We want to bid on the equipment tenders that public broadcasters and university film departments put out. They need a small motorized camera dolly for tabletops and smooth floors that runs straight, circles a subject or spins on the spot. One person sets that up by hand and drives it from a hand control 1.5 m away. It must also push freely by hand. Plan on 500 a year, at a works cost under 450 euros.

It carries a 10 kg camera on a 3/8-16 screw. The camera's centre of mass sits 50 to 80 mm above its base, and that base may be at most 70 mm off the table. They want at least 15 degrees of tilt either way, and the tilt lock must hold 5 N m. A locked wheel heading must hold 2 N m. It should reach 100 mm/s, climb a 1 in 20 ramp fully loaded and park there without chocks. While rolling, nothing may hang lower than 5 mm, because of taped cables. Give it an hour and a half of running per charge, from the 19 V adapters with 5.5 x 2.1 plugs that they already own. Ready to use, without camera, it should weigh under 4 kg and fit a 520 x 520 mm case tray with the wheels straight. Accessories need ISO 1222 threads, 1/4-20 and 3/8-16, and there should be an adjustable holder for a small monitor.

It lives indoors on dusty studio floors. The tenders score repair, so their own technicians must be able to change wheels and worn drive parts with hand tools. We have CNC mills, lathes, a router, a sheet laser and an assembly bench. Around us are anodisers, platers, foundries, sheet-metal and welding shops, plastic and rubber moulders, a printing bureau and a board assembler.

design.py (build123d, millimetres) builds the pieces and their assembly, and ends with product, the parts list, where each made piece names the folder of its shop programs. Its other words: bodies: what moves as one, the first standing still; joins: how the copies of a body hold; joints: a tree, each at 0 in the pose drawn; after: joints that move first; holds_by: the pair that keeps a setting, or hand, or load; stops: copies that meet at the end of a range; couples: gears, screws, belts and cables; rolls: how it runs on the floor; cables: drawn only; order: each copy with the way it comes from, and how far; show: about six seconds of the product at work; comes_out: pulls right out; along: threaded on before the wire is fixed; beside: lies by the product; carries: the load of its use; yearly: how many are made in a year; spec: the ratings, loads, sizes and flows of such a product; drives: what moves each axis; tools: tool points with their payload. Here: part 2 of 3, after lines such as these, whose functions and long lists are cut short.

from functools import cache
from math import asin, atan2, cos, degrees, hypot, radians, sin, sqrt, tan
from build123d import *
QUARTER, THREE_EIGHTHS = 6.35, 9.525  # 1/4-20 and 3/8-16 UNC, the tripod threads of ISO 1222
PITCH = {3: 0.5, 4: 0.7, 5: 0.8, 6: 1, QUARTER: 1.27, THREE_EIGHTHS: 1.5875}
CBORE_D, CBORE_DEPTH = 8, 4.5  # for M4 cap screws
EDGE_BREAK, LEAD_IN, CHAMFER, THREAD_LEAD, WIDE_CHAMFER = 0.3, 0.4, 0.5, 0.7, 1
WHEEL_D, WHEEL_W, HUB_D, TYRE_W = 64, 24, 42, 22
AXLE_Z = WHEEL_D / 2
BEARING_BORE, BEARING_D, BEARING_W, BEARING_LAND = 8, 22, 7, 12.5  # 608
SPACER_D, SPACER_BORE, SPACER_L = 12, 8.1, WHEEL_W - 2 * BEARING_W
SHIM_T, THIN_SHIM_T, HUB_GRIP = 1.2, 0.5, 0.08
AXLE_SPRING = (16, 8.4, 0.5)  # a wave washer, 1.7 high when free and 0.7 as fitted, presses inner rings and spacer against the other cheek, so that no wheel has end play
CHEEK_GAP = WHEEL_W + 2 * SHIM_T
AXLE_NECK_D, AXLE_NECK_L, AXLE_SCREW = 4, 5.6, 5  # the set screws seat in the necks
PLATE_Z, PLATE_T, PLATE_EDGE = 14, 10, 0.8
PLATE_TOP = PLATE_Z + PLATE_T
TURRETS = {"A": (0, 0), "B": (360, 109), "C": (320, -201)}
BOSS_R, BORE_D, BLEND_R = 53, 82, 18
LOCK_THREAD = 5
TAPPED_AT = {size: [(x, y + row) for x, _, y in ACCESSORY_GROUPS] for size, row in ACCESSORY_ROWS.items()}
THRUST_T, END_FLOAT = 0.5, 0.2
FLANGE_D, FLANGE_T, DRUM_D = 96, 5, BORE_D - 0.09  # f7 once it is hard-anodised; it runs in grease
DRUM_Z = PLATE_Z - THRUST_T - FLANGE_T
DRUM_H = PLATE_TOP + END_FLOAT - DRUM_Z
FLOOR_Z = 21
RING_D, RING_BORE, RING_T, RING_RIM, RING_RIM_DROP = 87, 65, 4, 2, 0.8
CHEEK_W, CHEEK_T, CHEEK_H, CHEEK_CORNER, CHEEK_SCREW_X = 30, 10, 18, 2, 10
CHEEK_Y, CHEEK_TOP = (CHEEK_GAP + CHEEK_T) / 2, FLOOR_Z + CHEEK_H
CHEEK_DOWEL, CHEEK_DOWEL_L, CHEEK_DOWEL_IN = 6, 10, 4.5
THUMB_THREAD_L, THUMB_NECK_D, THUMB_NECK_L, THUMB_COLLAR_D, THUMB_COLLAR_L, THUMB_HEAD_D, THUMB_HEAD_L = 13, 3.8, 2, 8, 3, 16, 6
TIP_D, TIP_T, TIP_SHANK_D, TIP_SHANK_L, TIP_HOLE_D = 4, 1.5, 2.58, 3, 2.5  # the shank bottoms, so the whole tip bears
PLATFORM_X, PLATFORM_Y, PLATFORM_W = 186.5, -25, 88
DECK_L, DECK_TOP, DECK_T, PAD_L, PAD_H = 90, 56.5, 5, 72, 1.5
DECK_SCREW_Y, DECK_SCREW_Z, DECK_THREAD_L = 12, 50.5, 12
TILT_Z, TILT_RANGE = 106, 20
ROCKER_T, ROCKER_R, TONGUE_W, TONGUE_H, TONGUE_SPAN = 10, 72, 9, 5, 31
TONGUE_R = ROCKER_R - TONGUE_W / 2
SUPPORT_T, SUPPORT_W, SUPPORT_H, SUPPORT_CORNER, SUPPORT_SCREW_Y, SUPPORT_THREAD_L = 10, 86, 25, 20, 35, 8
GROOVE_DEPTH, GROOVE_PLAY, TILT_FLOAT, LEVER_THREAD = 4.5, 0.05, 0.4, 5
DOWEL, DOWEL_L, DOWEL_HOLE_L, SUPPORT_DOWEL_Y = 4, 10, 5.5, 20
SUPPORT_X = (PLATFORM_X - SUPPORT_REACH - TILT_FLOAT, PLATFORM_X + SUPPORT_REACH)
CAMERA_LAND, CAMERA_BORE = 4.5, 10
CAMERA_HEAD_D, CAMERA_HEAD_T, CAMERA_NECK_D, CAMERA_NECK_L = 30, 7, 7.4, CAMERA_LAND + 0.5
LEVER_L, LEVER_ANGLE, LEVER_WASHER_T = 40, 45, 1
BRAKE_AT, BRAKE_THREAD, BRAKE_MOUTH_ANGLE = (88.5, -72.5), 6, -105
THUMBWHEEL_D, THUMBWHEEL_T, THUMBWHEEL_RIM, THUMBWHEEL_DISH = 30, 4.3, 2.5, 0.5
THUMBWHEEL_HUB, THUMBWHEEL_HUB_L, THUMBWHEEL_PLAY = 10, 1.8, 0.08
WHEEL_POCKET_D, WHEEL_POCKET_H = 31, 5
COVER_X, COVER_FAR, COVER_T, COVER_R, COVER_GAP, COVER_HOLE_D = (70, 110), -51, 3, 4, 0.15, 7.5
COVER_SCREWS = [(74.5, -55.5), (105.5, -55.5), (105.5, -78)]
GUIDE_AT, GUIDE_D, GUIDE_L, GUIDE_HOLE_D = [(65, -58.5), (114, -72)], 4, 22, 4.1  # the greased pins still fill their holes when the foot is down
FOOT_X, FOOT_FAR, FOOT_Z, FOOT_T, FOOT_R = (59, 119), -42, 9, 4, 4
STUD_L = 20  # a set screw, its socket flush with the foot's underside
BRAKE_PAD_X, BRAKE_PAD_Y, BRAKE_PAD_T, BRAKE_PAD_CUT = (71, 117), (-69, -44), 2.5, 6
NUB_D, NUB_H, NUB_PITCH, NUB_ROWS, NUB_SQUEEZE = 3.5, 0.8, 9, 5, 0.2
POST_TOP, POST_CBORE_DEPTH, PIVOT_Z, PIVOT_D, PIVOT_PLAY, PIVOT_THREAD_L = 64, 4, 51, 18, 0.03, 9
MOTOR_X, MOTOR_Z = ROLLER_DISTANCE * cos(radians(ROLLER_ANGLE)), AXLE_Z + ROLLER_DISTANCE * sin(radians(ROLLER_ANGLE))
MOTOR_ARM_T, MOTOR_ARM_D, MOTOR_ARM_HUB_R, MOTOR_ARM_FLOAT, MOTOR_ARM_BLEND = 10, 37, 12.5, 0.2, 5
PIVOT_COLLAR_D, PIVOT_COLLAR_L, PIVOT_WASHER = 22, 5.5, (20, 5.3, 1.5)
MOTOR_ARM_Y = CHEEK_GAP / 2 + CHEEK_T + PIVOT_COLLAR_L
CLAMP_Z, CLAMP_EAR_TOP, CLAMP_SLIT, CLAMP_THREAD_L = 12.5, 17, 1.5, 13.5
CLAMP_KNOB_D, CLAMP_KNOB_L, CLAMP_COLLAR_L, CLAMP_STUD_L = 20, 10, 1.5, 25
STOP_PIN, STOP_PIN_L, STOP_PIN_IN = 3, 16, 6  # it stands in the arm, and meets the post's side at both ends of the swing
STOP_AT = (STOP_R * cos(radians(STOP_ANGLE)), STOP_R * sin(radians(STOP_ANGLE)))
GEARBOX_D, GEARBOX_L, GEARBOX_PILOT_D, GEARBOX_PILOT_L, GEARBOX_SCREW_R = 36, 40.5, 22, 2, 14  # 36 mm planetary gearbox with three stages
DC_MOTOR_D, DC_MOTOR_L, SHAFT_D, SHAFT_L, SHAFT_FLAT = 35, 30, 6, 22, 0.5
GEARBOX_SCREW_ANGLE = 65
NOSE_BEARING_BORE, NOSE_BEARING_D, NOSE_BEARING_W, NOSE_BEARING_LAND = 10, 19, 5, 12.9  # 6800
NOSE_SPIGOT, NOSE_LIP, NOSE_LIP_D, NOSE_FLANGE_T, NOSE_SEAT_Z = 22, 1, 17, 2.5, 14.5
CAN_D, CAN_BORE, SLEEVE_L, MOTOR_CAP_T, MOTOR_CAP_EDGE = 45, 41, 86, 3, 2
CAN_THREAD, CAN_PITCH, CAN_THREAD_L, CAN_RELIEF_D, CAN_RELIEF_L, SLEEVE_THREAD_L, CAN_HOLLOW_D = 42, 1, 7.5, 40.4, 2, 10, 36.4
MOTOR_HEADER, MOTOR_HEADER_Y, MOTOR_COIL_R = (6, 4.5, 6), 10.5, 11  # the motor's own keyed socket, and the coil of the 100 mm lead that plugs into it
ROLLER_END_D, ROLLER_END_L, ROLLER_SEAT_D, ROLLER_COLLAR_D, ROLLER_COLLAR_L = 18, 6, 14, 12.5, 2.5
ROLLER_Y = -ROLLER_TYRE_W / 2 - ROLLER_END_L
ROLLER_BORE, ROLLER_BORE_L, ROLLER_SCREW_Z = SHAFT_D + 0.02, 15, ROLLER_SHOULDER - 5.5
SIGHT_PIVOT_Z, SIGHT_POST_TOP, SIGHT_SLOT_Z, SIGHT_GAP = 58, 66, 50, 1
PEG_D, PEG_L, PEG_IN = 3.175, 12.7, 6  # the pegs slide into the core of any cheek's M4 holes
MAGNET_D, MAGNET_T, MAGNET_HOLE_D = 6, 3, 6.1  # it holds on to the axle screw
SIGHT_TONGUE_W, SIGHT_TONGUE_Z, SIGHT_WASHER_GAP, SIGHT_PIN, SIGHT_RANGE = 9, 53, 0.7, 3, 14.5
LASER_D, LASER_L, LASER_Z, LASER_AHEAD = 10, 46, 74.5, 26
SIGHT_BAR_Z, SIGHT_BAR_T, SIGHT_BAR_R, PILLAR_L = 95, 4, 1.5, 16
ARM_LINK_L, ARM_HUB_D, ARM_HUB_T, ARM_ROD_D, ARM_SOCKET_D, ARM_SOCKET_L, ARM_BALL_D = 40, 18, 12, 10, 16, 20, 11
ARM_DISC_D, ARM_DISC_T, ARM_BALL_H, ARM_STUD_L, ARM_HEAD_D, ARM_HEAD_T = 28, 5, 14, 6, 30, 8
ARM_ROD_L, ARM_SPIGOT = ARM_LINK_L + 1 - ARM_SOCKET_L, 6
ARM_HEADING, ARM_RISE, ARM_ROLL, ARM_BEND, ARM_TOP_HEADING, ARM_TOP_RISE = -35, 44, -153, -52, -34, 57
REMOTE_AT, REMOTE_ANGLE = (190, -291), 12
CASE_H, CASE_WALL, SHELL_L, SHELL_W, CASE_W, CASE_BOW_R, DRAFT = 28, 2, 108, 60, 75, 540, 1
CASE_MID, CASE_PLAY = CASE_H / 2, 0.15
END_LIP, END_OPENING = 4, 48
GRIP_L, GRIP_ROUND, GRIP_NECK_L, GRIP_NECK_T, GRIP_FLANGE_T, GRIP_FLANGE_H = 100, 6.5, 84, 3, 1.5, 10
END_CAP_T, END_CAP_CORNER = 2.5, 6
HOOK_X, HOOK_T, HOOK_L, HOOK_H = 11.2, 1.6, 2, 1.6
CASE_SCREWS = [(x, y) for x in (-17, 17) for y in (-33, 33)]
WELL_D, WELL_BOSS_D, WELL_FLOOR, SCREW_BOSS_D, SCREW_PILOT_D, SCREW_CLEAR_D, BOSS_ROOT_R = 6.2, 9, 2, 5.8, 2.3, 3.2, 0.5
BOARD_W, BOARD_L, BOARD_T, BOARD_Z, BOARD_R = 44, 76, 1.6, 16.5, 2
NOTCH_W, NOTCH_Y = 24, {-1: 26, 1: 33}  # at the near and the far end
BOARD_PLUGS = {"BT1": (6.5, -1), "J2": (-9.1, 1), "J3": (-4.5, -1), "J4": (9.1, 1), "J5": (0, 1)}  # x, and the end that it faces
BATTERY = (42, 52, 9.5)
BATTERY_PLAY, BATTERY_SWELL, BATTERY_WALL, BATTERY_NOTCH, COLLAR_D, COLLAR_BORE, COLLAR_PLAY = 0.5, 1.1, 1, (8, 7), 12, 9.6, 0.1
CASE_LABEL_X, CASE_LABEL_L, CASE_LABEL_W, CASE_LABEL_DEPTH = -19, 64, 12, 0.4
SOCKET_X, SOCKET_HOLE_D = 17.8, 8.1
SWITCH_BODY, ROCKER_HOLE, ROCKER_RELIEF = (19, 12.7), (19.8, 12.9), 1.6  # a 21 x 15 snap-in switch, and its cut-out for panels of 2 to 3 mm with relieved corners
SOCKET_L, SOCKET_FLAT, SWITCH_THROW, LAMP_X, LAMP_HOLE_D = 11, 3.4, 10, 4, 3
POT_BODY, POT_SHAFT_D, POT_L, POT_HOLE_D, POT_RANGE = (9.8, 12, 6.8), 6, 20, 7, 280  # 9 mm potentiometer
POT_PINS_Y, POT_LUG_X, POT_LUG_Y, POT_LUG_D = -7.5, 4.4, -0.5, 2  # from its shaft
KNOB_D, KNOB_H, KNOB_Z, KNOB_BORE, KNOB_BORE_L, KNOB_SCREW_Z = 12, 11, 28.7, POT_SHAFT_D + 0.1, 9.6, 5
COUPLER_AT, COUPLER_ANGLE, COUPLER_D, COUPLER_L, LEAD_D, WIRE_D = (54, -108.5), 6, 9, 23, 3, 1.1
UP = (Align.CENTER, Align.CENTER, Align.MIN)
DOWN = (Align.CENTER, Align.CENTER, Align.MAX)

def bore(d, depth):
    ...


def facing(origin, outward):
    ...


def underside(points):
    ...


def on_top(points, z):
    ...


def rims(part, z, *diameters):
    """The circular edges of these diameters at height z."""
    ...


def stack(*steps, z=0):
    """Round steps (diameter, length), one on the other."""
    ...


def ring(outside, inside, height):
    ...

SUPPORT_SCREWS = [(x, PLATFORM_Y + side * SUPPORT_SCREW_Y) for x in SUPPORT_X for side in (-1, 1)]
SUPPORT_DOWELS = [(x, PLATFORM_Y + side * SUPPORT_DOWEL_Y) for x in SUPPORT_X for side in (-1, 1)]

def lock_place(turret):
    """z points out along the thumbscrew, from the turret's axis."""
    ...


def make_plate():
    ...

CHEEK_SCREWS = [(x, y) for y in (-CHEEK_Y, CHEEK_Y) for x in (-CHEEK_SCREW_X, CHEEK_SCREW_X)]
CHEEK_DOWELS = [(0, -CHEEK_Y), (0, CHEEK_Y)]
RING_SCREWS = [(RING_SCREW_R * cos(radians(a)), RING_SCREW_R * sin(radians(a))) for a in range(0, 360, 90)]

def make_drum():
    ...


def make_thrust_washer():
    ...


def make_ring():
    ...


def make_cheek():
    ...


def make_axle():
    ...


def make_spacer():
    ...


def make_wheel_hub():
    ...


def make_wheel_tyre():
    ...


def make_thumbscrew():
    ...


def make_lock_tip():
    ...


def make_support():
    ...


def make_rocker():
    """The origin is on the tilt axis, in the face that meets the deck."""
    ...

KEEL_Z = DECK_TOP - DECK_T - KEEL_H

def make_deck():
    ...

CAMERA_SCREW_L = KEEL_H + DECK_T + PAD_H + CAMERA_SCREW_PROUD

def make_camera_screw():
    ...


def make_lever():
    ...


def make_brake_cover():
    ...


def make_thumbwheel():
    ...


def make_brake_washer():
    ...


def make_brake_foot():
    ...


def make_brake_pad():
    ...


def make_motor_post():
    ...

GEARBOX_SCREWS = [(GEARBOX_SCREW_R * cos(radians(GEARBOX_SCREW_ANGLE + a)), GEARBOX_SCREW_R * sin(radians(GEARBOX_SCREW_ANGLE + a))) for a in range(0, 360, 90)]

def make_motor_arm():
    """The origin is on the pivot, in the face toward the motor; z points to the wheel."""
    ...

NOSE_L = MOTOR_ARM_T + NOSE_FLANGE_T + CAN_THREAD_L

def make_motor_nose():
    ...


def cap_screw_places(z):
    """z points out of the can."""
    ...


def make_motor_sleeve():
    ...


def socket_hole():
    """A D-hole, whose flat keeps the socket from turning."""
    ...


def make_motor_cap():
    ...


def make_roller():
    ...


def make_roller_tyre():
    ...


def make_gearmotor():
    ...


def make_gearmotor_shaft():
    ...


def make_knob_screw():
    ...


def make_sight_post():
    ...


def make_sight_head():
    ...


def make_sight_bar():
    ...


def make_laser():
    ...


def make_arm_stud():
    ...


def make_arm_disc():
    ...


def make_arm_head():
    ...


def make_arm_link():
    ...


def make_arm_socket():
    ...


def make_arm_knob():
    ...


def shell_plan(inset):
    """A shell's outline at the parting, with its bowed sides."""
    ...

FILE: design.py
def shell_outside():
    """A shell lies with its parting at z = 0 and its face above."""
    with BuildPart() as part:
        extrude(shell_plan(0), CASE_MID, taper=DRAFT)
    return part.part


def shell_room():
    depth = CASE_MID - CASE_WALL
    with BuildPart() as part:
        loft([shell_plan(CASE_WALL), Pos(0, 0, depth) * shell_plan(CASE_WALL + depth * tan(radians(DRAFT)))], ruled=True)
        fillet(part.edges().group_by(Axis.Z)[-1], 1)
        for width, length, height in ((END_OPENING, SHELL_L + 2, CASE_MID - END_LIP), (SHELL_W + 2, GRIP_NECK_L + 1, GRIP_NECK_T / 2)):
            with BuildSketch():
                Rectangle(width, length)
            extrude(amount=height, taper=DRAFT)
    return part.part


def case_top_marks():
    """The knob's hole and the name plate's recess."""
    with BuildPart() as part:
        with Locations((0, 0, CASE_MID - CASE_WALL)):
            Cylinder(POT_HOLE_D / 2, CASE_WALL, align=UP)
        with BuildSketch(Plane.XY.offset(CASE_MID - CASE_LABEL_DEPTH)):
            with Locations((CASE_LABEL_X, 0)):
                SlotOverall(CASE_LABEL_L, CASE_LABEL_W, rotation=90)
        extrude(amount=CASE_LABEL_DEPTH)
    return part.part


def boss_roots(part):
    ceiling = CASE_MID - CASE_WALL
    return [e for e in part.edges().filter_by(GeomType.CIRCLE) if abs(e.arc_center.Z - ceiling) < 1e-4 and (round(e.arc_center.X, 3), round(e.arc_center.Y, 3)) in CASE_SCREWS]


def make_case_top():
    foot = BOARD_Z + BOARD_T - CASE_MID
    height = CASE_MID - CASE_WALL - foot
    with BuildPart() as part:
        add(shell_outside())
        add([shell_room(), case_top_marks()], mode=Mode.SUBTRACT)
        with Locations(*on_top(CASE_SCREWS, foot)):
            Cone(SCREW_BOSS_D / 2, SCREW_BOSS_D / 2 + height * tan(radians(DRAFT)), height, align=UP)
            Cone(SCREW_PILOT_D / 2 + 0.04, SCREW_PILOT_D / 2 - 0.04, height - 0.1, align=UP, mode=Mode.SUBTRACT)
        fillet(boss_roots(part), BOSS_ROOT_R)
    return part.part


def case_bottom_wells():
    """The wells of the four screws."""
    foot, depth = CASE_MID - BOARD_Z, BOARD_Z - WELL_FLOOR
    with BuildPart() as part:
        with Locations(*on_top(CASE_SCREWS, foot)):
            Cylinder(SCREW_CLEAR_D / 2, WELL_FLOOR, align=UP)
        with Locations(*on_top(CASE_SCREWS, foot + WELL_FLOOR)):
            Cone(WELL_D / 2, WELL_D / 2 + depth * tan(radians(DRAFT)), depth, align=UP)
    return part.part


def make_case_bottom():
    height = BOARD_Z - CASE_WALL
    with BuildPart() as part:
        add(shell_outside())
        add(shell_room(), mode=Mode.SUBTRACT)
        with Locations(*on_top(CASE_SCREWS, CASE_MID - BOARD_Z)):
            Cone(WELL_BOSS_D / 2, WELL_BOSS_D / 2 + height * tan(radians(DRAFT)), height, align=UP)
        fillet(boss_roots(part), BOSS_ROOT_R)
        add(case_bottom_wells(), mode=Mode.SUBTRACT)
    return part.part


def side_section(inner, outer):
    """The case's rounded side, from x = inner to outer, about the parting."""
    lean = CASE_MID * tan(radians(DRAFT))
    with BuildSketch() as section:
        Polygon((inner, 0), (inner + lean, -CASE_MID), (outer - lean, -CASE_MID), (outer, 0), (outer - lean, CASE_MID), (inner + lean, CASE_MID), align=None)
        fillet([v for v in section.vertices() if v.X > outer - 1 and abs(v.Y) > 1], GRIP_ROUND)
    return section.sketch


def ends_cut(length):
    """A block of that length whose ends lean in from the parting."""
    with BuildPart() as part:
        with BuildSketch():
            Rectangle(2 * CASE_W, length)
        extrude(amount=CASE_H, taper=DRAFT, both=True)
    return part.part


def make_side_grip():
    bow = Axis((CASE_W / 2 - CASE_BOW_R, 0, 0), (0, 0, 1))
    span = degrees(asin(SHELL_L / CASE_BOW_R))
    start = Pos(bow.position) * Rot(0, 0, -span / 2) * Pos(-bow.position) * Plane.XZ.location
    wall, back = SHELL_W / 2 + CASE_PLAY / 2, SHELL_W / 2 - CASE_WALL - CASE_PLAY - 0.1
    with BuildSketch() as catch:
        Polygon(*((x, side * z) for side in (-1, 1) for x, z in [(back - GRIP_FLANGE_T, 0), (back - GRIP_FLANGE_T + 0.1, GRIP_FLANGE_H / 2), (back - 0.1, GRIP_FLANGE_H / 2), (back, GRIP_NECK_T / 2), (wall + 1, GRIP_NECK_T / 2)][(side > 0):][::-side]), align=None)
    with BuildPart() as tongue:
        revolve(start * catch.sketch, bow, span)
        add(ends_cut(GRIP_NECK_L), mode=Mode.INTERSECT)
    with BuildPart() as part:
        revolve(start * side_section(wall, CASE_W / 2), bow, span)
        add(ends_cut(GRIP_L), mode=Mode.INTERSECT)
        add(tongue.part)
    return part.part


END_CAP_Y = SHELL_L / 2 + CASE_PLAY / 2


def end_cap_blank():
    """An end cap without openings; its panel stands at +y."""
    sag = CASE_BOW_R - sqrt(CASE_BOW_R ** 2 - (GRIP_L / 2) ** 2)
    half_w, inner, front = CASE_W / 2 - sag, SHELL_W / 2 - sag + CASE_PLAY, END_CAP_Y + END_CAP_T
    back, lip = GRIP_L / 2 + CASE_PLAY / 2, SHELL_L / 2 - CASE_WALL - 2 * CASE_PLAY
    with BuildPart() as part:
        with BuildSketch() as plan:
            Polygon((-half_w, back), (-inner, back), (-inner, END_CAP_Y), (inner, END_CAP_Y), (inner, back), (half_w, back), (half_w, front), (-half_w, front), align=None)
            fillet(plan.vertices().group_by(Axis.Y)[-1], END_CAP_CORNER)
        extrude(amount=CASE_MID, taper=DRAFT, both=True)
        with BuildSketch(Plane.XZ):
            RectangleRounded(2 * half_w + 0.2, CASE_H + 0.2, GRIP_ROUND + 0.3)
        extrude(amount=-SHELL_L, mode=Mode.INTERSECT)
        # two hooks stand behind the shells' lips
        neck = CASE_MID - END_LIP - CASE_PLAY
        with BuildSketch():
            with Locations(*((x, (lip - HOOK_L + END_CAP_Y + 1) / 2) for x in (-HOOK_X, HOOK_X))):
                Rectangle(HOOK_T, END_CAP_Y + 1 - lip + HOOK_L)
        extrude(amount=neck + HOOK_H, taper=DRAFT / 2, both=True)
        with Locations(*((0, lip, side * (neck + HOOK_H)) for side in (-1, 1))):
            Box(END_OPENING, END_CAP_Y + 0.17 - lip, 2 * HOOK_H, align=(Align.CENTER, Align.MIN, Align.CENTER), mode=Mode.SUBTRACT)
    return part.part


def panel_places(*xs):
    return [Pos(x, END_CAP_Y + END_CAP_T, 0) * Rot(-90, 0, 0) for x in xs]


def make_socket_cap():
    with BuildPart() as part:
        add(end_cap_blank())
        extrude(panel_places(SOCKET_X)[0] * socket_hole(), END_CAP_T, dir=(0, -1, 0), mode=Mode.SUBTRACT)
        with Locations(*panel_places(-SOCKET_X)):
            bore(SOCKET_HOLE_D, END_CAP_T)
        with Locations(*panel_places(-LAMP_X, LAMP_X)):
            bore(LAMP_HOLE_D, END_CAP_T)
    return part.part


def rocker_opening():
    with BuildSketch() as opening:
        Rectangle(*ROCKER_HOLE)
        with GridLocations(ROCKER_HOLE[0] - ROCKER_RELIEF, ROCKER_HOLE[1], 2, 2):
            Circle(ROCKER_RELIEF / 2)
    return opening.sketch


def make_switch_cap():
    with BuildPart() as part:
        add(end_cap_blank())
        with BuildSketch(Plane.XZ.offset(-END_CAP_Y)):
            add(rocker_opening())
        extrude(amount=-END_CAP_T, mode=Mode.SUBTRACT)
    return part.part


def board_outline():
    with BuildSketch() as outline:
        Rectangle(BOARD_W, BOARD_L)
        for end, y in NOTCH_Y.items():
            with Locations((0, end * BOARD_L / 2)):
                Rectangle(NOTCH_W, BOARD_L - 2 * y, mode=Mode.SUBTRACT)
        fillet(outline.vertices(), BOARD_R)
    return outline.sketch


def make_board():
    with BuildPart() as part:
        extrude(board_outline(), BOARD_T)
        with Locations(*on_top(CASE_SCREWS, BOARD_T)):
            bore(SCREW_CLEAR_D, BOARD_T)
        with Locations(*on_top([(-POT_LUG_X, POT_LUG_Y), (POT_LUG_X, POT_LUG_Y)], BOARD_T)):
            bore(POT_LUG_D, BOARD_T)
    return part.part


def make_speed_knob():
    with BuildPart() as part:
        Cylinder(KNOB_D / 2, KNOB_H, align=UP)
        chamfer(rims(part, KNOB_H, KNOB_D), WIDE_CHAMFER)
        chamfer(rims(part, 0, KNOB_D), EDGE_BREAK)
        with Locations(*underside([(0, 0)])):
            bore(KNOB_BORE, KNOB_BORE_L)
        with Locations(facing((0, KNOB_D / 2, KNOB_SCREW_Z), (0, 1, 0))):
            bore(3, KNOB_D / 2)
    return part.part


def make_pot():
    with BuildPart() as part:
        with Locations((0, POT_LUG_Y)):
            Box(*POT_BODY, align=UP)
        with Locations((0, 0, POT_BODY[2])):
            bore(POT_SHAFT_D + 0.06, POT_BODY[2] - 1)
    return part.part


def make_pot_shaft():
    with BuildPart() as part:
        stack((POT_SHAFT_D, POT_L - 1), z=1)
        with Locations((0, POT_SHAFT_D / 2 - 1.5, POT_L)):
            Box(POT_SHAFT_D, POT_SHAFT_D, 7, align=(Align.CENTER, Align.MIN, Align.MAX), mode=Mode.SUBTRACT)
    return part.part


def make_battery():
    with BuildPart() as part:
        Box(*BATTERY, align=UP)
        fillet(part.edges().filter_by(Axis.Y), 2)
    return part.part


def make_battery_cover():
    """It stands on the case's floor."""
    width, length, height = BATTERY[0] + 2 * BATTERY_PLAY, BATTERY[1] + 2 * BATTERY_PLAY, BATTERY[2] + BATTERY_SWELL
    with BuildPart() as part:
        with BuildSketch():
            RectangleRounded(width + 2 * BATTERY_WALL, length + 2 * BATTERY_WALL, BATTERY_WALL)
        extrude(amount=height + BATTERY_WALL)
        with BuildSketch(Plane.XY.offset(height)):
            with Locations(*((x, y - y / abs(y) * COLLAR_D / 4) for x, y in CASE_SCREWS)):
                SlotOverall(1.5 * COLLAR_D, COLLAR_D, rotation=90)
        extrude(amount=BATTERY_WALL)
        with Locations(*on_top(CASE_SCREWS, height)):
            Cylinder(COLLAR_D / 2, BOARD_Z - COLLAR_PLAY - CASE_WALL - height, align=UP)
        with Locations(*CASE_SCREWS):
            Cylinder(COLLAR_BORE / 2, BOARD_Z, align=UP, mode=Mode.SUBTRACT)
        Box(width, length, height, align=UP, mode=Mode.SUBTRACT)
        with Locations((BOARD_PLUGS["BT1"][0], -length / 2)):
            Box(BATTERY_NOTCH[0], 3 * BATTERY_WALL, BATTERY_NOTCH[1], align=UP, mode=Mode.SUBTRACT)
    return part.part


def make_rocker_switch():
    with BuildPart() as part:
        Box(*SWITCH_BODY, 11, align=DOWN)
        # the clips, sprung out in the opening and behind the panel
        Box(ROCKER_HOLE[0] - 0.1, 5, END_CAP_T + 1, align=DOWN)
        with Locations((0, 0, -END_CAP_T - 0.05)):
            Box(ROCKER_HOLE[0] + 0.8, 5, 1.5, align=DOWN)
        with Locations((0, 0, -11)):
            with GridLocations(7, 6, 3, 2):
                Box(0.8, 3.5, 5, align=DOWN)
        with BuildSketch():
            RectangleRounded(21, 15, 1)
        extrude(amount=2)
        with Locations((0, 0, 2)):
            Box(17.4, 10.3, 6, align=DOWN, mode=Mode.SUBTRACT)
        Cylinder(1.05, 11.7, rotation=(90, 0, 0), mode=Mode.SUBTRACT)
    return part.part


def make_switch_rocker():
    with BuildPart() as part:
        with BuildSketch(Plane.XZ):
            Polygon((-8, 0.5), (0, -2), (8, 0.5), (7.5, 5.5), (0, 4), (-7.5, 5.5), align=None)
        extrude(amount=5, both=True)
        Cylinder(1, 11.5, rotation=(90, 0, 0))
    return part.part


def make_socket():
    with BuildPart() as part:
        stack((5, 4), (10, 2), (8, SOCKET_L), z=-6)
        with Locations((SOCKET_FLAT, 0, 0)):
            Box(2, 8, SOCKET_L, align=(Align.MIN, Align.CENTER, Align.MIN), mode=Mode.SUBTRACT)
        with Locations((0, 0, SOCKET_L)):
            bore(5.5, 5)
        with Locations((0, 2.6, SOCKET_L - 5)):
            Box(1.2, 1.2, 5, align=UP)  # the key
    return part.part


def make_jack():
    with BuildPart() as part:
        stack((6.5, 5), (8, 8), (10, 2), z=-13)
        with Locations((0, 0, 2)):
            bore(5.7, 10)
        stack((2, 9), z=-8)
    return part.part


def make_panel_nut():
    with BuildPart() as part:
        with BuildSketch():
            RegularPolygon(5, 6, major_radius=False, rotation=30)
            Circle(4, mode=Mode.SUBTRACT)
        extrude(amount=2)
    return part.part


def make_lamp():
    with BuildPart() as part:
        stack((3.8, 1), (3, 4.1))
        fillet(rims(part, 5.1, 3), 1.4)
        with Locations((-1.25, 0), (1.25, 0)):
            Box(0.5, 0.5, 4, align=DOWN)
    return part.part


def make_plug(angled):
    with BuildPart() as part:
        stack((10, 8), (8.5, 10 if angled else 9))
        with Locations(*underside([(0, 0)])):
            bore(8, 6)
        with Locations(Pos(0, 0, 14) * Rot(0, 90, 0) if angled else Pos(0, 0, 17)):
            Cone(3.8, 2.3, 20 if angled else 12, align=UP)
    return part.part


def make_coupler_half():
    with BuildPart() as part:
        Cylinder(COUPLER_D / 2, COUPLER_L - 8, align=UP)
        chamfer(rims(part, 0, COUPLER_D), 0.5)
        with Locations((0, 0, COUPLER_L - 8)):
            Cone(COUPLER_D / 2 - 0.5, 2.3, 8, align=UP)
    return part.part


# Standard parts

def key_socket(size, z):
    with BuildSketch(Plane.XY.offset(z)) as hexagon:
        RegularPolygon(size / 2, 6, major_radius=False)
    extrude(hexagon.sketch, -0.7 * size, mode=Mode.SUBTRACT)


def make_cap_screw(d, length):
    head, key = {3: (5.5, 2.5), 4: (7, 3)}[d]
    with BuildPart() as part:
        stack((d, length), (head, d), z=-length)
        chamfer(rims(part, d, head), d / 10)
        key_socket(key, d)
    return part.part


def make_countersunk_screw(length):
    with BuildPart() as part:
        Cylinder(1.5, length, align=DOWN)
        Cone(1.5, 3.36, 1.86, align=DOWN)
        key_socket(2, 0)
    return part.part


def make_button_screw(d, length, head, height):
    with BuildPart() as part:
        stack((d, length), (head, height), z=-length)
        fillet(rims(part, height, head), height - 0.5)
        key_socket(0.6 * d, height)
    return part.part


def make_set_screw(d, length):
    with BuildPart() as part:
        Cylinder(d / 2, length, align=DOWN)
        chamfer(rims(part, -length, d), 0.12 * d)
        key_socket(d / 2, 0)
    return part.part


def make_dowel(d, length):
    with BuildPart() as part:
        Cylinder(d / 2, length, align=UP)
        chamfer(part.edges().filter_by(GeomType.CIRCLE), d / 10)
    return part.part


def make_magnet():
    with BuildPart() as part:
        Cylinder(MAGNET_D / 2, MAGNET_T, align=UP)
    return part.part


# Places
Z_TO_Y, Z_TO_X, FLIP = Rot(-90, 0, 0), Rot(0, 90, 0), Rot(180, 0, 0)
turret_at = {name: Pos(*at, 0) for name, at in TURRETS.items()}
axle_at = {name: at * Pos(0, 0, AXLE_Z) * Z_TO_Y for name, at in turret_at.items()}
lock_at = {name: Pos(0, 0, PLATE_Z) * lock_place(name) * Pos(0, 0, DRUM_D / 2) for name in TURRETS}
tilt_at = Pos(PLATFORM_X, PLATFORM_Y, TILT_Z)
rocker_at = [tilt_at * Rot(0, 0, turn) * Pos(DECK_L / 2, 0, 0) for turn in (180, 0)]
lever_at = Pos(SUPPORT_X[1] + SUPPORT_T / 2, PLATFORM_Y, TILT_Z - TONGUE_R) * Z_TO_X
thumbwheel_at = Pos(*BRAKE_AT, PLATE_TOP - COVER_T - WHEEL_POCKET_H)
post_at = turret_at["B"] * Pos(0, CHEEK_Y, CHEEK_TOP)
swing_at = turret_at["B"] * Pos(0, MOTOR_ARM_Y + MOTOR_ARM_T, PIVOT_Z) * Rot(90, 0, 0)
nose_at = turret_at["B"] * Pos(MOTOR_X, MOTOR_ARM_Y, MOTOR_Z) * Z_TO_Y * Rot(0, 0, -2 * GEARBOX_SCREW_ANGLE)
motor_axis_at = turret_at["B"] * Pos(MOTOR_X, MOTOR_ARM_Y, MOTOR_Z) * Z_TO_Y
roller_at = motor_axis_at * Pos(0, 0, ROLLER_Y - MOTOR_ARM_Y)
motor_cap_at = motor_axis_at * Pos(0, 0, MOTOR_ARM_T + NOSE_FLANGE_T + SLEEVE_L)
motor_socket_at = motor_cap_at * Pos(0, 0, MOTOR_CAP_T)
sight_at = turret_at["A"] * Pos(0, -CHEEK_Y, SIGHT_PIVOT_Z)
arm_foot_at = Pos(*TAPPED_AT[QUARTER][2], PLATE_TOP + ARM_BALL_H)
arm_elbow_at = arm_foot_at * Rot(0, 0, ARM_HEADING) * Rot(0, -ARM_RISE, 0) * Rot(ARM_ROLL, 0, 0) * Pos(ARM_LINK_L, 0, 0)
arm_link_at = [arm_elbow_at * Rot(0, 0, 180), arm_elbow_at * Pos(0, 0, ARM_HUB_T) * Rot(0, 0, ARM_BEND)]
arm_stud_at = [arm_foot_at * FLIP, Pos((arm_link_at[1] * Pos(ARM_LINK_L, 0, 0)).position) * Rot(0, 0, ARM_TOP_HEADING) * Rot(0, 90 - ARM_TOP_RISE, 0)]
remote_at = Pos(*REMOTE_AT, 0) * Rot(0, 0, REMOTE_ANGLE)
parting_at = remote_at * Pos(0, 0, CASE_MID)
pot_at = remote_at * Pos(0, 0, BOARD_Z + BOARD_T)
panel_at = {name: parting_at * Rot(0, 0, turn) * Pos(x, END_CAP_Y + END_CAP_T, 0) * Z_TO_Y for name, x, turn in (("socket", SOCKET_X, 0), ("jack", -SOCKET_X, 0), ("power lamp", LAMP_X, 0), ("charge lamp", -LAMP_X, 0), ("switch", 0, 180))}
coupler_at = Pos(*COUPLER_AT, COUPLER_D / 2) * Rot(0, 0, COUPLER_ANGLE) * Z_TO_X

if __name__ == "__main__":
    drum, thrust_washer, red_ring, cheek, axle, spacer = make_drum(), make_thrust_washer(), make_ring(), make_cheek(), make_axle(), make_spacer()
    hub, tyre, thumbscrew, lock_tip, support, rocker = make_wheel_hub(), make_wheel_tyre(), make_thumbscrew(), make_lock_tip(), make_support(), make_rocker()
    inner_ring, outer_ring = ring(BEARING_LAND, BEARING_BORE, BEARING_W), ring(BEARING_D, BEARING_LAND + 0.5, BEARING_W)
    speed_washer, thin_washer, axle_spring, wave_washer = ring(SPACER_D, SPACER_BORE, SHIM_T), ring(SPACER_D, SPACER_BORE, THIN_SHIM_T), ring(*AXLE_SPRING), ring(7, 3.2, 0.5)
    m4x12, m4x16, m4x30, m3x20, m3x8 = make_cap_screw(4, 12), make_cap_screw(4, 16), make_cap_screw(4, 30), make_cap_screw(3, 20), make_countersunk_screw(8)
    axle_screw, small_set_screw, case_screw = make_set_screw(AXLE_SCREW, 5), make_set_screw(3, 4), make_button_screw(2.9, 9.5, 5.5, 2.4)
    cap_screw, lamp = make_button_screw(3, 8, 5.7, 1.65), make_lamp()
    cheek_dowel, dowel, guide_pin, pillar = make_dowel(CHEEK_DOWEL, CHEEK_DOWEL_L), make_dowel(DOWEL, DOWEL_L), make_dowel(GUIDE_D, GUIDE_L), make_dowel(DOWEL, PILLAR_L)
    peg, arm_stud, arm_link, arm_socket = make_dowel(PEG_D, PEG_L), make_arm_stud(), make_arm_link(), make_arm_socket()
    side_grip, socket, panel_nut, coupler_half = make_side_grip(), make_socket(), make_panel_nut(), make_coupler_half()
    turrets, axles, sides = list(turret_at.values()), list(axle_at.values()), (-1, 1)
    bearing_z = (-WHEEL_W / 2, WHEEL_W / 2 - BEARING_W)
    assembly = Compound(children=[
        Pos(0, 0, PLATE_Z) * make_plate(),  # Plate-1
        *[at * Pos(0, 0, DRUM_Z) * drum for at in turrets],  # Drum
        *[at * Pos(0, 0, PLATE_Z - THRUST_T) * thrust_washer for at in turrets],  # Thrust washer
        *[at * Pos(0, 0, DRUM_Z + DRUM_H) * red_ring for at in turrets],  # Ring
        *[at * Pos(x, y, DRUM_Z + DRUM_H + RING_T) * m3x8 for at in turrets for x, y in RING_SCREWS],  # Ring screw
        *[at * Pos(x, y, FLOOR_Z) * cheek for at in turrets for x, y in CHEEK_DOWELS],  # Cheek
        *[at * Pos(x, y, FLOOR_Z + CHEEK_DOWEL_IN - CHEEK_DOWEL_L) * cheek_dowel for at in turrets for x, y in CHEEK_DOWELS],  # Cheek dowel
        *[at * Pos(x, y, DRUM_Z + CBORE_DEPTH) * FLIP * m4x16 for at in turrets for x, y in CHEEK_SCREWS],  # Cheek screw
        *[at * Pos(x, y, CHEEK_TOP) * axle_screw for at in turrets for x, y in CHEEK_DOWELS],  # Axle screw
        *[at * axle for at in axles],  # Axle
        *[at * Pos(0, 0, -SPACER_L / 2) * spacer for at in axles],  # Spacer
        *[at * Pos(0, 0, -CHEEK_GAP / 2) * speed_washer for at in axles],  # Speed washer
        *[at * Pos(0, 0, WHEEL_W / 2) * thin_washer for at in axles],  # Thin speed washer
        *[at * Pos(0, 0, (WHEEL_W / 2 + THIN_SHIM_T + CHEEK_GAP / 2 - AXLE_SPRING[2]) / 2) * axle_spring for at in axles],  # Axle wave washer
        *[at * Pos(0, 0, z) * inner_ring for at in axles for z in bearing_z],  # Bearing inner ring
        *[at * Pos(0, 0, z) * outer_ring for at in axles for z in bearing_z],  # Bearing outer ring
        *[at * hub for at in axles],  # Wheel hub
        *[at * tyre for at in axles],  # Wheel tyre
        *[at * Pos(0, 0, TIP_T) * thumbscrew for at in lock_at.values()],  # Thumbscrew
        *[at * lock_tip for at in lock_at.values()],  # Lock tip

        *[Pos(x, PLATFORM_Y, PLATE_TOP) * Rot(0, 0, turn) * support for x, turn in zip(SUPPORT_X, (0, 180))],  # Support
        *[Pos(x, y, PLATE_Z + CBORE_DEPTH) * FLIP * m4x12 for x, y in SUPPORT_SCREWS],  # Support screw
        *[Pos(x, y, PLATE_TOP - DOWEL_L / 2) * dowel for x, y in SUPPORT_DOWELS],  # Support dowel
        Pos(PLATFORM_X, PLATFORM_Y, KEEL_Z) * make_deck(),  # Deck-1
        *[at * rocker for at in rocker_at],  # Rocker
        *[at * Pos(ROCKER_T - CBORE_DEPTH, side * DECK_SCREW_Y, DECK_SCREW_Z - TILT_Z) * Z_TO_X * m4x16 for at in rocker_at for side in sides],  # Rocker screw
        *[at * Pos(-DOWEL_L / 2, 0, DECK_SCREW_Z - TILT_Z) * Z_TO_X * dowel for at in rocker_at],  # Deck dowel
        Pos(PLATFORM_X, PLATFORM_Y, KEEL_Z) * make_camera_screw(),  # Camera screw-1
        lever_at * ring(10, 5.3, LEVER_WASHER_T),  # Lever washer-1
        lever_at * Pos(0, 0, LEVER_WASHER_T) * Rot(0, 0, 90 + LEVER_ANGLE) * make_lever(),  # Tilt lever-1

        Pos(0, 0, PLATE_TOP - COVER_T) * make_brake_cover(),  # Brake cover-1
        *[Pos(x, y, PLATE_TOP) * m3x8 for x, y in COVER_SCREWS],  # Cover screw
        thumbwheel_at * make_thumbwheel(),  # Thumbwheel-1
        thumbwheel_at * Pos(0, 0, THUMBWHEEL_T - THUMBWHEEL_DISH) * make_brake_washer(),  # Brake washer-1
        Pos(*BRAKE_AT, FOOT_Z) * FLIP * make_set_screw(BRAKE_THREAD, STUD_L),  # Brake stud-1
        Pos(0, 0, FOOT_Z) * make_brake_foot(),  # Brake foot-1
        Pos(0, 0, FOOT_Z) * make_brake_pad(),  # Brake pad-1
        *[Pos(x, y, FOOT_Z) * guide_pin for x, y in GUIDE_AT],  # Guide pin

        post_at * make_motor_post(),  # Motor post-1
        *[post_at * Pos(side * CHEEK_SCREW_X, 0, POST_TOP - CHEEK_TOP - POST_CBORE_DEPTH) * m4x30 for side in sides],  # Post screw
        swing_at * Pos(*STOP_AT, MOTOR_ARM_T - STOP_PIN_IN) * make_dowel(STOP_PIN, STOP_PIN_L),  # Stop pin-1
        swing_at * make_motor_arm(),  # Motor arm-1
        swing_at * Pos(0, 0, -MOTOR_ARM_FLOAT) * FLIP * ring(*PIVOT_WASHER),  # Pivot washer-1
        swing_at * Pos(0, 0, -MOTOR_ARM_FLOAT - PIVOT_WASHER[2]) * FLIP * make_button_screw(5, 8, 9.5, 2.75),  # Pivot screw-1
        swing_at * Pos(-MOTOR_ARM_HUB_R, CLAMP_Z, MOTOR_ARM_T / 2) * Rot(0, -90, 0) * make_knob_screw(),  # Clamp knob-1
        nose_at * make_motor_nose(),  # Motor nose-1
        nose_at * Pos(0, 0, NOSE_LIP) * ring(NOSE_BEARING_LAND, NOSE_BEARING_BORE, NOSE_BEARING_W),  # Nose bearing inner ring-1
        nose_at * Pos(0, 0, NOSE_LIP) * ring(NOSE_BEARING_D, NOSE_BEARING_LAND + 0.5, NOSE_BEARING_W),  # Nose bearing outer ring-1
        nose_at * Pos(0, 0, NOSE_SEAT_Z) * make_gearmotor(),  # Gearmotor-1
        motor_axis_at * Pos(0, 0, NOSE_SEAT_Z) * make_gearmotor_shaft(),  # Gearmotor shaft-1
        *[nose_at * Pos(x, y, 0) * FLIP * m3x20 for x, y in GEARBOX_SCREWS],  # Gearmotor screw
        roller_at * make_roller(),  # Roller-1
        roller_at * Pos(0, 0, ROLLER_END_L) * make_roller_tyre(),  # Roller tyre-1
        roller_at * Pos(SHAFT_D / 2 - SHAFT_FLAT + 4, 0, ROLLER_SCREW_Z) * Z_TO_X * small_set_screw,  # Roller screw-1
        motor_axis_at * Pos(0, 0, MOTOR_ARM_T + NOSE_FLANGE_T) * make_motor_sleeve(),  # Motor sleeve-1
        motor_cap_at * make_motor_cap(),  # Motor cap-1
        *[motor_cap_at * at * cap_screw for at in cap_screw_places(0)],  # Motor cap screw
        motor_socket_at * Pos(0, 0, SOCKET_L - MOTOR_CAP_T - 6) * make_plug(angled=True),  # Motor plug-1

        sight_at * make_sight_post(),  # Sight post-1
        *[sight_at * Pos(side * CHEEK_SCREW_X, 0, CHEEK_TOP + PEG_IN - PEG_L - SIGHT_PIVOT_Z) * peg for side in sides],  # Sight peg
        sight_at * Pos(0, 0, CHEEK_TOP - SIGHT_PIVOT_Z) * make_magnet(),  # Sight magnet-1
        sight_at * make_sight_head(),  # Sight head-1
        sight_at * Z_TO_X * Pos(0, 0, -CHEEK_W / 2) * make_dowel(SIGHT_PIN, CHEEK_W),  # Sight pin-1
        *[sight_at * Z_TO_X * Pos(0, 0, side * (SIGHT_TONGUE_W + SIGHT_WASHER_GAP) / 2 - 0.25) * wave_washer for side in sides],  # Wave washer
        *[sight_at * Pos(side * CHEEK_SCREW_X, 0, SIGHT_BAR_Z + SIGHT_BAR_T - PILLAR_L - SIGHT_PIVOT_Z) * pillar for side in sides],  # Sight pillar
        sight_at * Pos(0, 0, SIGHT_BAR_Z - SIGHT_PIVOT_Z) * make_sight_bar(),  # Sight bar-1
        sight_at * Pos(0, LASER_L - LASER_AHEAD, LASER_Z - SIGHT_PIVOT_Z) * Rot(90, 0, 0) * make_laser(),  # Laser-1
        sight_at * Pos(LASER_D / 2 + 8, 0, LASER_Z - SIGHT_PIVOT_Z) * Z_TO_X * make_set_screw(3, 8),  # Laser screw-1

        arm_stud_at[0] * arm_stud,  # Arm foot stud-1
        arm_stud_at[1] * arm_stud,  # Arm head stud-1
        arm_stud_at[0] * Pos(0, 0, ARM_BALL_H - ARM_DISC_T) * make_arm_disc(),  # Arm disc-1
        arm_stud_at[1] * Pos(0, 0, ARM_BALL_H - ARM_DISC_T) * make_arm_head(),  # Arm head-1
        arm_link_at[0] * arm_link,  # Lower arm link-1
        arm_link_at[1] * arm_link,  # Upper arm link-1
        *[at * Pos(ARM_LINK_L, 0, 0) * Z_TO_X * arm_socket for at in arm_link_at],  # Arm socket
        arm_elbow_at * Pos(0, 0, -ARM_HUB_T / 2) * FLIP * make_arm_knob(),  # Arm knob-1

        parting_at * Rot(0, 180, 0) * make_case_bottom(),  # Case bottom-1

        parting_at * make_case_top(),  # Case top-1
        *[parting_at * Rot(0, 0, turn) * side_grip for turn in (0, 180)],  # Side grip
        parting_at * make_socket_cap(),  # Socket cap-1
        parting_at * Rot(0, 0, 180) * make_switch_cap(),  # Switch cap-1
        *[remote_at * Pos(x, y, BOARD_Z - WELL_FLOOR) * FLIP * case_screw for x, y in CASE_SCREWS],  # Case screw
        remote_at * Pos(0, 0, CASE_WALL) * make_battery(),  # Battery-1
        remote_at * Pos(0, 0, CASE_WALL) * make_battery_cover(),  # Battery cover-1
        remote_at * Pos(0, 0, BOARD_Z) * make_board(),  # Board-1
        pot_at * make_pot(),  # Potentiometer-1
        pot_at * make_pot_shaft(),  # Potentiometer shaft-1
        remote_at * Pos(0, 0, KNOB_Z) * make_speed_knob(),  # Speed knob-1
        remote_at * Pos(0, POT_SHAFT_D / 2 - 1.5 + 4, KNOB_Z + KNOB_SCREW_Z) * Z_TO_Y * small_set_screw,  # Knob screw-1
        panel_at["switch"] * make_rocker_switch(),  # Direction switch-1
        panel_at["switch"] * make_switch_rocker(),  # Switch rocker-1
        panel_at["jack"] * make_jack(),  # Charging jack-1
        panel_at["power lamp"] * Pos(0, 0, -END_CAP_T - 1) * lamp,  # Power lamp-1
        panel_at["charge lamp"] * Pos(0, 0, -END_CAP_T - 1) * lamp,  # Charge lamp-1
        *[at * Pos(0, 0, -wall) * socket for at, wall in ((panel_at["socket"], END_CAP_T), (motor_socket_at, MOTOR_CAP_T))],  # Motor socket
        *[at * panel_nut for at in (panel_at["socket"], motor_socket_at, panel_at["jack"] * Pos(0, 0, -END_CAP_T - 2))],  # Panel nut
        panel_at["socket"] * Pos(0, 0, SOCKET_L - END_CAP_T - 6) * make_plug(angled=False),  # Remote plug-1
        coupler_at * coupler_half,  # Coupler plug-1
        coupler_at * FLIP * coupler_half,  # Coupler socket-1
    ])


BLACK, RED, SILVER, STAINLESS = "#1f1f22 anodised aluminium", "#c8323e anodised aluminium", "aluminium", "stainless steel"


def made(name, material="aluminium 6061-T6", finish=BLACK, **more):
    return {name: {"folder": name.lower().replace(" ", "_"), "material": material, "finish": finish, **more}}


def bought(what, *names, **more):
    return {name: {"bought": what, **more} for name in names}


def thread(male, d, pitch, start, end):
    return {"male": male, "d": d, "pitch": pitch, "from": list(start), "to": list(end)}


def axial(male, d, pitch, start, end):
    return thread(male, d, pitch, (0, 0, start), (0, 0, end))


def copies(name, *numbers):
    return [f"{name}-{n}" for n in numbers]


def share(name, each, k):
    """The copies that belong to turret number k."""
    return copies(name, *range(each * k + 1, each * k + each + 1))


def point(at, x=0, y=0, z=0):
    return [round(v, 3) for v in (at * Pos(x, y, z)).position]


def heading(at, x=0, y=0, z=1):
    return [round(v, 5) for v in (at * Pos(x, y, z)).position - at.position]


def cable(d, finish, *runs):
    """A cable through runs of (body, points); it heads from each point's neighbour to the next."""
    stops = [(body, Vector(*p)) for body, points in runs for p in points]
    ways = [(stops[min(k + 1, len(stops) - 1)][1] - stops[max(k - 1, 0)][1]).normalized() for k in range(len(stops))]
    return {"d": d, "finish": finish, "through": [[body, list(p), list(way)] for (body, p), way in zip(stops, ways)]}


def wire(finish, plug, offset, *points):
    """A wire in the remote, from a contact of one of the board's plugs."""
    x, end = BOARD_PLUGS[plug]
    start = [(x + offset, end * (NOTCH_Y[end] + run), PLUG_Z) for run in (-1, 1)]
    return cable(WIRE_D, finish, ("frame", [point(remote_at, *p) for p in (*start, *points)]))


def motor_wire(finish, pole):
    """From the motor's socket, once round the cap's hollow, to the tail of the panel socket."""
    back, cap = NOSE_SEAT_Z + GEARBOX_L + DC_MOTOR_L, MOTOR_ARM_T + NOSE_FLANGE_T + SLEEVE_L
    coil = [(angle, MOTOR_COIL_R + 0.7 * pole, cap - 2 - angle / 120) for angle in range(45, 406, 45)]
    tail = [(angle, r, cap - 5 + 0.7 * pole) for angle, r in ((450, 7), (470, 2.5))]
    return cable(WIRE_D, finish, ("motor", [*(point(nose_at, pole, MOTOR_HEADER_Y, back + z) for z in (1.5, MOTOR_HEADER[2])),
                                            *(point(nose_at * Rot(0, 0, -angle), 0, r, z) for angle, r, z in coil + tail)]))


def on_floor(*points):
    return "frame", on_top(points, LEAD_D / 2)


def put(names, way=(0, 0, 1), travel=30):
    return {"put": [names] if isinstance(names, str) else names, "from": list(way), "travel": travel}


X, Y, ABOVE, BELOW, LEFT, NEAR = (1, 0, 0), (0, 1, 0), (0, 0, 1), (0, 0, -1), (-1, 0, 0), (0, -1, 0)
NAMES = list(TURRETS)
ARM_PIECES = ["Arm foot stud-1", "Arm head stud-1", "Lower arm link-1", "Upper arm link-1", "Arm knob-1", "Arm disc-1", "Arm head-1", *copies("Arm socket", 1, 2)]
COUPLER = ["Coupler plug-1", "Coupler socket-1"]
ARM_NAME = "articulating friction arm with 1/4-20 ball studs"
ARM_SPIGOT_THREAD = thread(True, ARM_SPIGOT, PITCH[ARM_SPIGOT], (ARM_ROD_L, 0, 0), (ARM_ROD_L + ARM_SPIGOT, 0, 0))
WHEEL_NAME = "inline skate wheel 64 x 24, polyurethane on a nylon hub"
GEARMOTOR_NAME = "DC gear motor 36 mm, 12 V 10 W, 51:1, 118 rpm, 0.45 N m, output on ball bearings, JST PH socket at the rear"
CASE_NAME = "stock soft-sided hand-held enclosure"
POT_NAME = "potentiometer 9 mm, 10k linear, 6 mm D-shaft"
STEER_B_RANGE = [-181, 123]  # the motor meets the tilt lever and the platform; without it the turret turns all round
BRAKE_DROP = FOOT_Z - BRAKE_PAD_T - NUB_H + NUB_SQUEEZE  # until the nubs press with about 50 N

PLUG_Z, PANEL_Y = BOARD_Z + BOARD_T + 2.5, END_CAP_Y + END_CAP_T
TAG_Y, TAG_Z = 16 - PANEL_Y, (CASE_MID - 3, CASE_MID + 3)
WIRE_COLOURS = {-1: "black plastic", 1: "red plastic"}


def turret_steps(k):
    """A wheel set is built aside and squeezed to its width while the set screws are tightened; it is stood on its drum, which goes into the plate from below."""
    name, one = NAMES[k], k + 1
    near, far = 2 * k + 1, 2 * k + 2
    return [
        {"group": f"turret {name}", "steps": [
            put(f"Drum-{one}"),
            {"group": f"wheel set {name}", "steps": [
                put([f"Wheel hub-{one}", f"Wheel tyre-{one}"]),
                put([f"Bearing outer ring-{near}", f"Bearing inner ring-{near}"], NEAR, 15),
                put(f"Spacer-{one}", Y, 25),
                put([f"Bearing outer ring-{far}", f"Bearing inner ring-{far}"], Y, 15),
                put(f"Axle-{one}", Y, 45),
                put(f"Speed washer-{one}", NEAR, 15), put(f"Thin speed washer-{one}", Y, 15), put(f"Axle wave washer-{one}", Y, 15),
                *[step for n, way in ((near, NEAR), (far, Y)) for step in (
                    {"group": f"cheek {n}", "steps": [put(f"Cheek-{n}"), put(f"Cheek dowel-{n}", BELOW, 10)]},
                    put(f"@cheek {n}", way, 15))],
                put(share("Axle screw", 2, k), travel=10)]},
            put(f"@wheel set {name}"),
            put(share("Cheek screw", 4, k), BELOW, 25),
            put(f"Thrust washer-{one}", travel=60)]},
        put(f"@turret {name}", BELOW, 60),
        put(f"Ring-{one}", travel=45),
        put(share("Ring screw", 4, k), travel=12),
        {"group": f"lock {name}", "steps": [put(f"Thumbscrew-{one}"), put(f"Lock tip-{one}", heading(lock_at[name], z=-1), 6)]},
        put(f"@lock {name}", heading(lock_at[name]), 16)]


def panel_way(name, z=1):
    return heading(panel_at[name], z=z)


product = {
    "name": "Motorized three-wheeled skater dolly",
    "yearly": 500,
    "pieces": {
        **made("Plate", threads=[*(thread(False, LOCK_THREAD, PITCH[LOCK_THREAD], point(lock_place(n), z=BOSS_R), point(lock_place(n), z=BORE_D / 2)) for n in NAMES),
                                 *(thread(False, size, PITCH[size], (*at, PLATE_T), (*at, 0)) for size in TAPPED_AT for at in TAPPED_AT[size])]),
        **made("Drum"), **made("Cheek"), **made("Ring", finish=RED),
        **made("Thrust washer", "acetal (POM)", "black plastic"),
        **made("Axle", "stainless steel 303", STAINLESS), **made("Spacer", finish=SILVER),
        **made("Thumbscrew", "brass C360", "nickel", threads=[axial(True, LOCK_THREAD, PITCH[LOCK_THREAD], 0, THUMB_THREAD_L)]),
        **made("Lock tip", "acetal (POM)", "white plastic"),
        **made("Support"), **made("Rocker"),
        **made("Deck", threads=[axial(False, THREE_EIGHTHS, PITCH[THREE_EIGHTHS], 0, CAMERA_LAND)]),
        **made("Camera screw", "stainless steel 303", STAINLESS, threads=[axial(True, THREE_EIGHTHS, PITCH[THREE_EIGHTHS], CAMERA_NECK_L, CAMERA_SCREW_L)]),
        **made("Brake cover"), **made("Brake foot"), **made("Brake washer", "acetal (POM)", "black plastic"),
        **made("Thumbwheel", finish=RED, threads=[axial(False, BRAKE_THREAD, PITCH[BRAKE_THREAD], -THUMBWHEEL_HUB_L, THUMBWHEEL_T - THUMBWHEEL_DISH)]),
        **made("Brake pad", "rubber NR", "black rubber"),
        **made("Motor post", finish=SILVER), **made("Motor arm", finish=SILVER),
        **made("Motor nose", threads=[axial(True, CAN_THREAD, CAN_PITCH, NOSE_L - CAN_THREAD_L + CAN_RELIEF_L, NOSE_L)]),
        **made("Motor sleeve", threads=[axial(False, CAN_THREAD, CAN_PITCH, 0, SLEEVE_THREAD_L)]), **made("Motor cap"),
        **made("Roller", "stainless steel 303", STAINLESS), **made("Roller tyre", "TPU", "black rubber"),
        **made("Sight post"), **made("Sight head"), **made("Sight bar"),
        **made("Battery cover", "PA12", "white plastic"),
        **made("Speed knob", finish="#1d3550 anodised aluminium"),
        **made("Board", "FR4", "green"),

        **bought(WHEEL_NAME, "Wheel hub", material="PA6", finish="#33363a plastic", grams=18),
        **bought(WHEEL_NAME, "Wheel tyre", material="TPU", finish="#aab2a6 plastic", grams=36),
        **bought("BEARING 608", "Bearing inner ring", "Bearing outer ring"),
        **bought("BEARING 6800", "Nose bearing inner ring", "Nose bearing outer ring"),
        **bought("skate speed washer 8 x 12 x 1.2", "Speed washer", material="steel", finish="zinc steel"),
        **bought("skate speed washer 8 x 12 x 0.5", "Thin speed washer", material="steel", finish="zinc steel"),
        **bought("ISO10642 M3x8", "Ring screw", "Cover screw", finish="blackened steel"),
        **bought("ISO4762 M4x12", "Support screw", finish="blackened steel"),
        **bought("ISO4762 M4x16", "Cheek screw", "Rocker screw", finish="blackened steel"),
        **bought("ISO4762 M4x30", "Post screw", finish="blackened steel"),
        **bought("ISO4762 M3x20", "Gearmotor screw", finish="blackened steel"),
        **bought("ISO7380 M5x8", "Pivot screw", finish=STAINLESS),
        **bought("ISO7380 M3x8", "Motor cap screw", finish="blackened steel"),
        **bought("ISO4026 M5x5", "Axle screw", finish="zinc steel"),
        **bought("ISO4026 M6x20", "Brake stud", finish=STAINLESS),
        **bought("ISO4026 M3x4", "Roller screw", "Knob screw", finish="blackened steel"),
        **bought("ISO4026 M3x8", "Laser screw", finish="blackened steel"),
        **bought("TAPPING 2.9x9.5", "Case screw"),
        **bought("ISO2338 6x10", "Cheek dowel"), **bought("ISO2338 4x10", "Support dowel", "Deck dowel"),
        **bought("ISO2338 4x22", "Guide pin"), **bought("ISO2338 4x16", "Sight pillar"), **bought("ISO2338 3x30", "Sight pin"),
        **bought("hardened dowel pin ISO 8734, 3 x 16", "Stop pin", material="bearing steel 100Cr6", finish="steel"),
        **bought("hardened dowel pin ASME B18.8.2, 1/8 x 1/2 inch", "Sight peg", material="bearing steel 100Cr6", finish="steel"),
        **bought("MAGNET 6x3", "Sight magnet"),
        **bought("ISO7089 M5", "Lever washer"), **bought("DIN137 M3", "Wave washer"), **bought("DIN137 M8", "Axle wave washer"),
        **bought("penny washer 5.3 x 20 x 1.5", "Pivot washer", material="stainless steel", finish=STAINLESS),
        **bought("adjustable clamping lever 40 mm with M5 x 16 stud", "Tilt lever", material="zinc", finish="chrome", grams=30, threads=[axial(True, LEVER_THREAD, PITCH[LEVER_THREAD], 0, -16)]),
        **bought("fluted knob 20 mm with steel collar and M4 x 25 stud", "Clamp knob", material="PA6", finish="black plastic", grams=7, threads=[axial(True, 4, PITCH[4], 0, -CLAMP_STUD_L)]),
        **bought(GEARMOTOR_NAME, "Gearmotor", material="steel", finish="zinc steel", grams=280, threads=[thread(False, 3, PITCH[3], (*at, 0), (*at, 7)) for at in GEARBOX_SCREWS]),
        **bought(GEARMOTOR_NAME, "Gearmotor shaft", material="steel", finish="steel", grams=8),
        **bought("laser pointer 10 x 46, 650 nm 1 mW, with its own switch and button cells", "Laser", material="aluminium", finish=SILVER, grams=10),
        **bought(ARM_NAME, "Arm foot stud", "Arm head stud", material="steel", finish="blackened steel", grams=9, threads=[axial(True, QUARTER, PITCH[QUARTER], ARM_BALL_H - ARM_DISC_T, ARM_BALL_H + ARM_STUD_L)]),
        **bought(ARM_NAME, "Arm disc", material="aluminium", finish=BLACK, grams=8, threads=[axial(False, QUARTER, PITCH[QUARTER], 0, ARM_DISC_T)]),
        **bought(ARM_NAME, "Arm head", material="aluminium", finish="#45474b anodised aluminium", grams=14, threads=[axial(False, QUARTER, PITCH[QUARTER], 0, ARM_HEAD_T)]),
        **bought(ARM_NAME, "Lower arm link", material="steel", finish="#55575b steel", grams=22, threads=[ARM_SPIGOT_THREAD]),
        **bought(ARM_NAME, "Upper arm link", material="steel", finish="#55575b steel", grams=22, threads=[ARM_SPIGOT_THREAD, axial(False, 5, PITCH[5], -ARM_HUB_T / 2, ARM_HUB_T / 2)]),
        **bought(ARM_NAME, "Arm socket", material="aluminium", finish=BLACK, grams=10, threads=[axial(False, ARM_SPIGOT, PITCH[ARM_SPIGOT], 1 - ARM_SOCKET_L, 2 - ARM_SOCKET_L + ARM_SPIGOT)]),
        **bought(ARM_NAME, "Arm knob", material="PA6", finish="black plastic", grams=8, threads=[axial(True, 5, PITCH[5], -ARM_HUB_T, -2 * ARM_HUB_T)]),
        **bought(f"{CASE_NAME}: top shell", "Case top", material="ABS", finish="#6a676c plastic"),
        **bought(f"{CASE_NAME}: bottom shell", "Case bottom", material="ABS", finish="#6a676c plastic"),
        **bought(f"{CASE_NAME}: soft side", "Side grip", material="TPE", finish="#8d9096 plastic"),
        **bought(f"{CASE_NAME}: far end cap", "Socket cap", material="ABS", finish="black plastic"),
        **bought(f"{CASE_NAME}: near end cap", "Switch cap", material="ABS", finish="black plastic"),
        **bought("lithium polymer battery pack 3S 11.1 V 600 mAh with protection and balancing board and 10k thermistor", "Battery", finish="#2c4f9e plastic", grams=48),
        **bought(POT_NAME, "Potentiometer", finish="#2f7d5a plastic", grams=3), **bought(POT_NAME, "Potentiometer shaft", finish="black plastic", grams=1),
        **bought("snap-in rocker switch 21 x 15, two poles, on-off-on, 6 A", "Direction switch", "Switch rocker", material="PA6", finish="#2a2a2c plastic"),
        **bought("JACK 5.5x2.1", "Charging jack"), **bought("LED 3", "Power lamp", finish="#3f8fe0 plastic"), **bought("LED 3", "Charge lamp", finish="#d23a2e plastic"),
        **bought("keyed M8 panel socket with a flat, rear mounting, 3 poles, 4 A, with 100 mm leads", "Motor socket", material="brass", finish="nickel", grams=5, threads=[axial(True, 8, 1, 0, SOCKET_L)]),
        **bought("panel nut M8 x 1, 10 across flats", "Panel nut", material="brass", finish="nickel", threads=[axial(False, 8, 1, 0, 2)]),
        **bought("keyed M8 cable plug, angled, 3 poles, 4 A", "Motor plug", material="PVC", finish="black plastic", grams=7, threads=[axial(False, 8, 1, 0, 6)]),
        **bought("keyed M8 cable plug, straight, 3 poles, 4 A", "Remote plug", material="PVC", finish="black plastic", grams=7, threads=[axial(False, 8, 1, 0, 6)]),
        **bought("in-line cable coupler, 2 poles, 4 A", "Coupler plug", "Coupler socket", material="PVC", finish="black plastic", grams=4),
    },
    "bodies": {
        "frame": ["Plate-1"],
        **{f"turret {n}": [f"{piece}-{k + 1}" for piece in ("Drum", "Ring", "Axle", "Spacer", "Speed washer", "Thin speed washer", "Axle wave washer")]
           + [c for piece in ("Cheek", "Cheek dowel", "Axle screw", "Bearing inner ring") for c in share(piece, 2, k)]
           + share("Ring screw", 4, k) + share("Cheek screw", 4, k)
           + {"A": ["Sight post-1", "Sight magnet-1", *copies("Sight peg", 1, 2), *copies("Wave washer", 1, 2)], "B": ["Motor post-1", *copies("Post screw", 1, 2), "Pivot washer-1", "Pivot screw-1"], "C": []}[n] for k, n in enumerate(NAMES)},
        **{f"wheel {n}": [f"Wheel hub-{k + 1}", f"Wheel tyre-{k + 1}", *share("Bearing outer ring", 2, k)] for k, n in enumerate(NAMES)},
        **{f"lock {n}": [f"Thumbscrew-{k + 1}", f"Lock tip-{k + 1}"] for k, n in enumerate(NAMES)},
        "platform": ["Deck-1", *copies("Rocker", 1, 2), *copies("Rocker screw", 1, 2, 3, 4), *copies("Deck dowel", 1, 2), "Lever washer-1"],
        "lever": ["Tilt lever-1"],
        "camera screw": ["Camera screw-1"],
        "thumbwheel": ["Thumbwheel-1", "Brake washer-1"],
        "foot": ["Brake foot-1", "Brake stud-1", "Brake pad-1", *copies("Guide pin", 1, 2)],
        "motor": ["Motor arm-1", "Stop pin-1", "Clamp knob-1", "Motor nose-1", "Nose bearing outer ring-1", "Gearmotor-1", *copies("Gearmotor screw", 1, 2, 3, 4), "Motor sleeve-1", "Motor cap-1", *copies("Motor cap screw", 1, 2, 3), "Motor socket-2", "Panel nut-2", "Motor plug-1"],
        "roller": ["Roller-1", "Roller tyre-1", "Roller screw-1", "Gearmotor shaft-1", "Nose bearing inner ring-1"],
        "sight": ["Sight head-1", "Sight pin-1", *copies("Sight pillar", 1, 2), "Sight bar-1", "Laser-1", "Laser screw-1"],
        "speed knob": ["Speed knob-1", "Knob screw-1", "Potentiometer shaft-1"],
        "rocker key": ["Switch rocker-1"],
    },
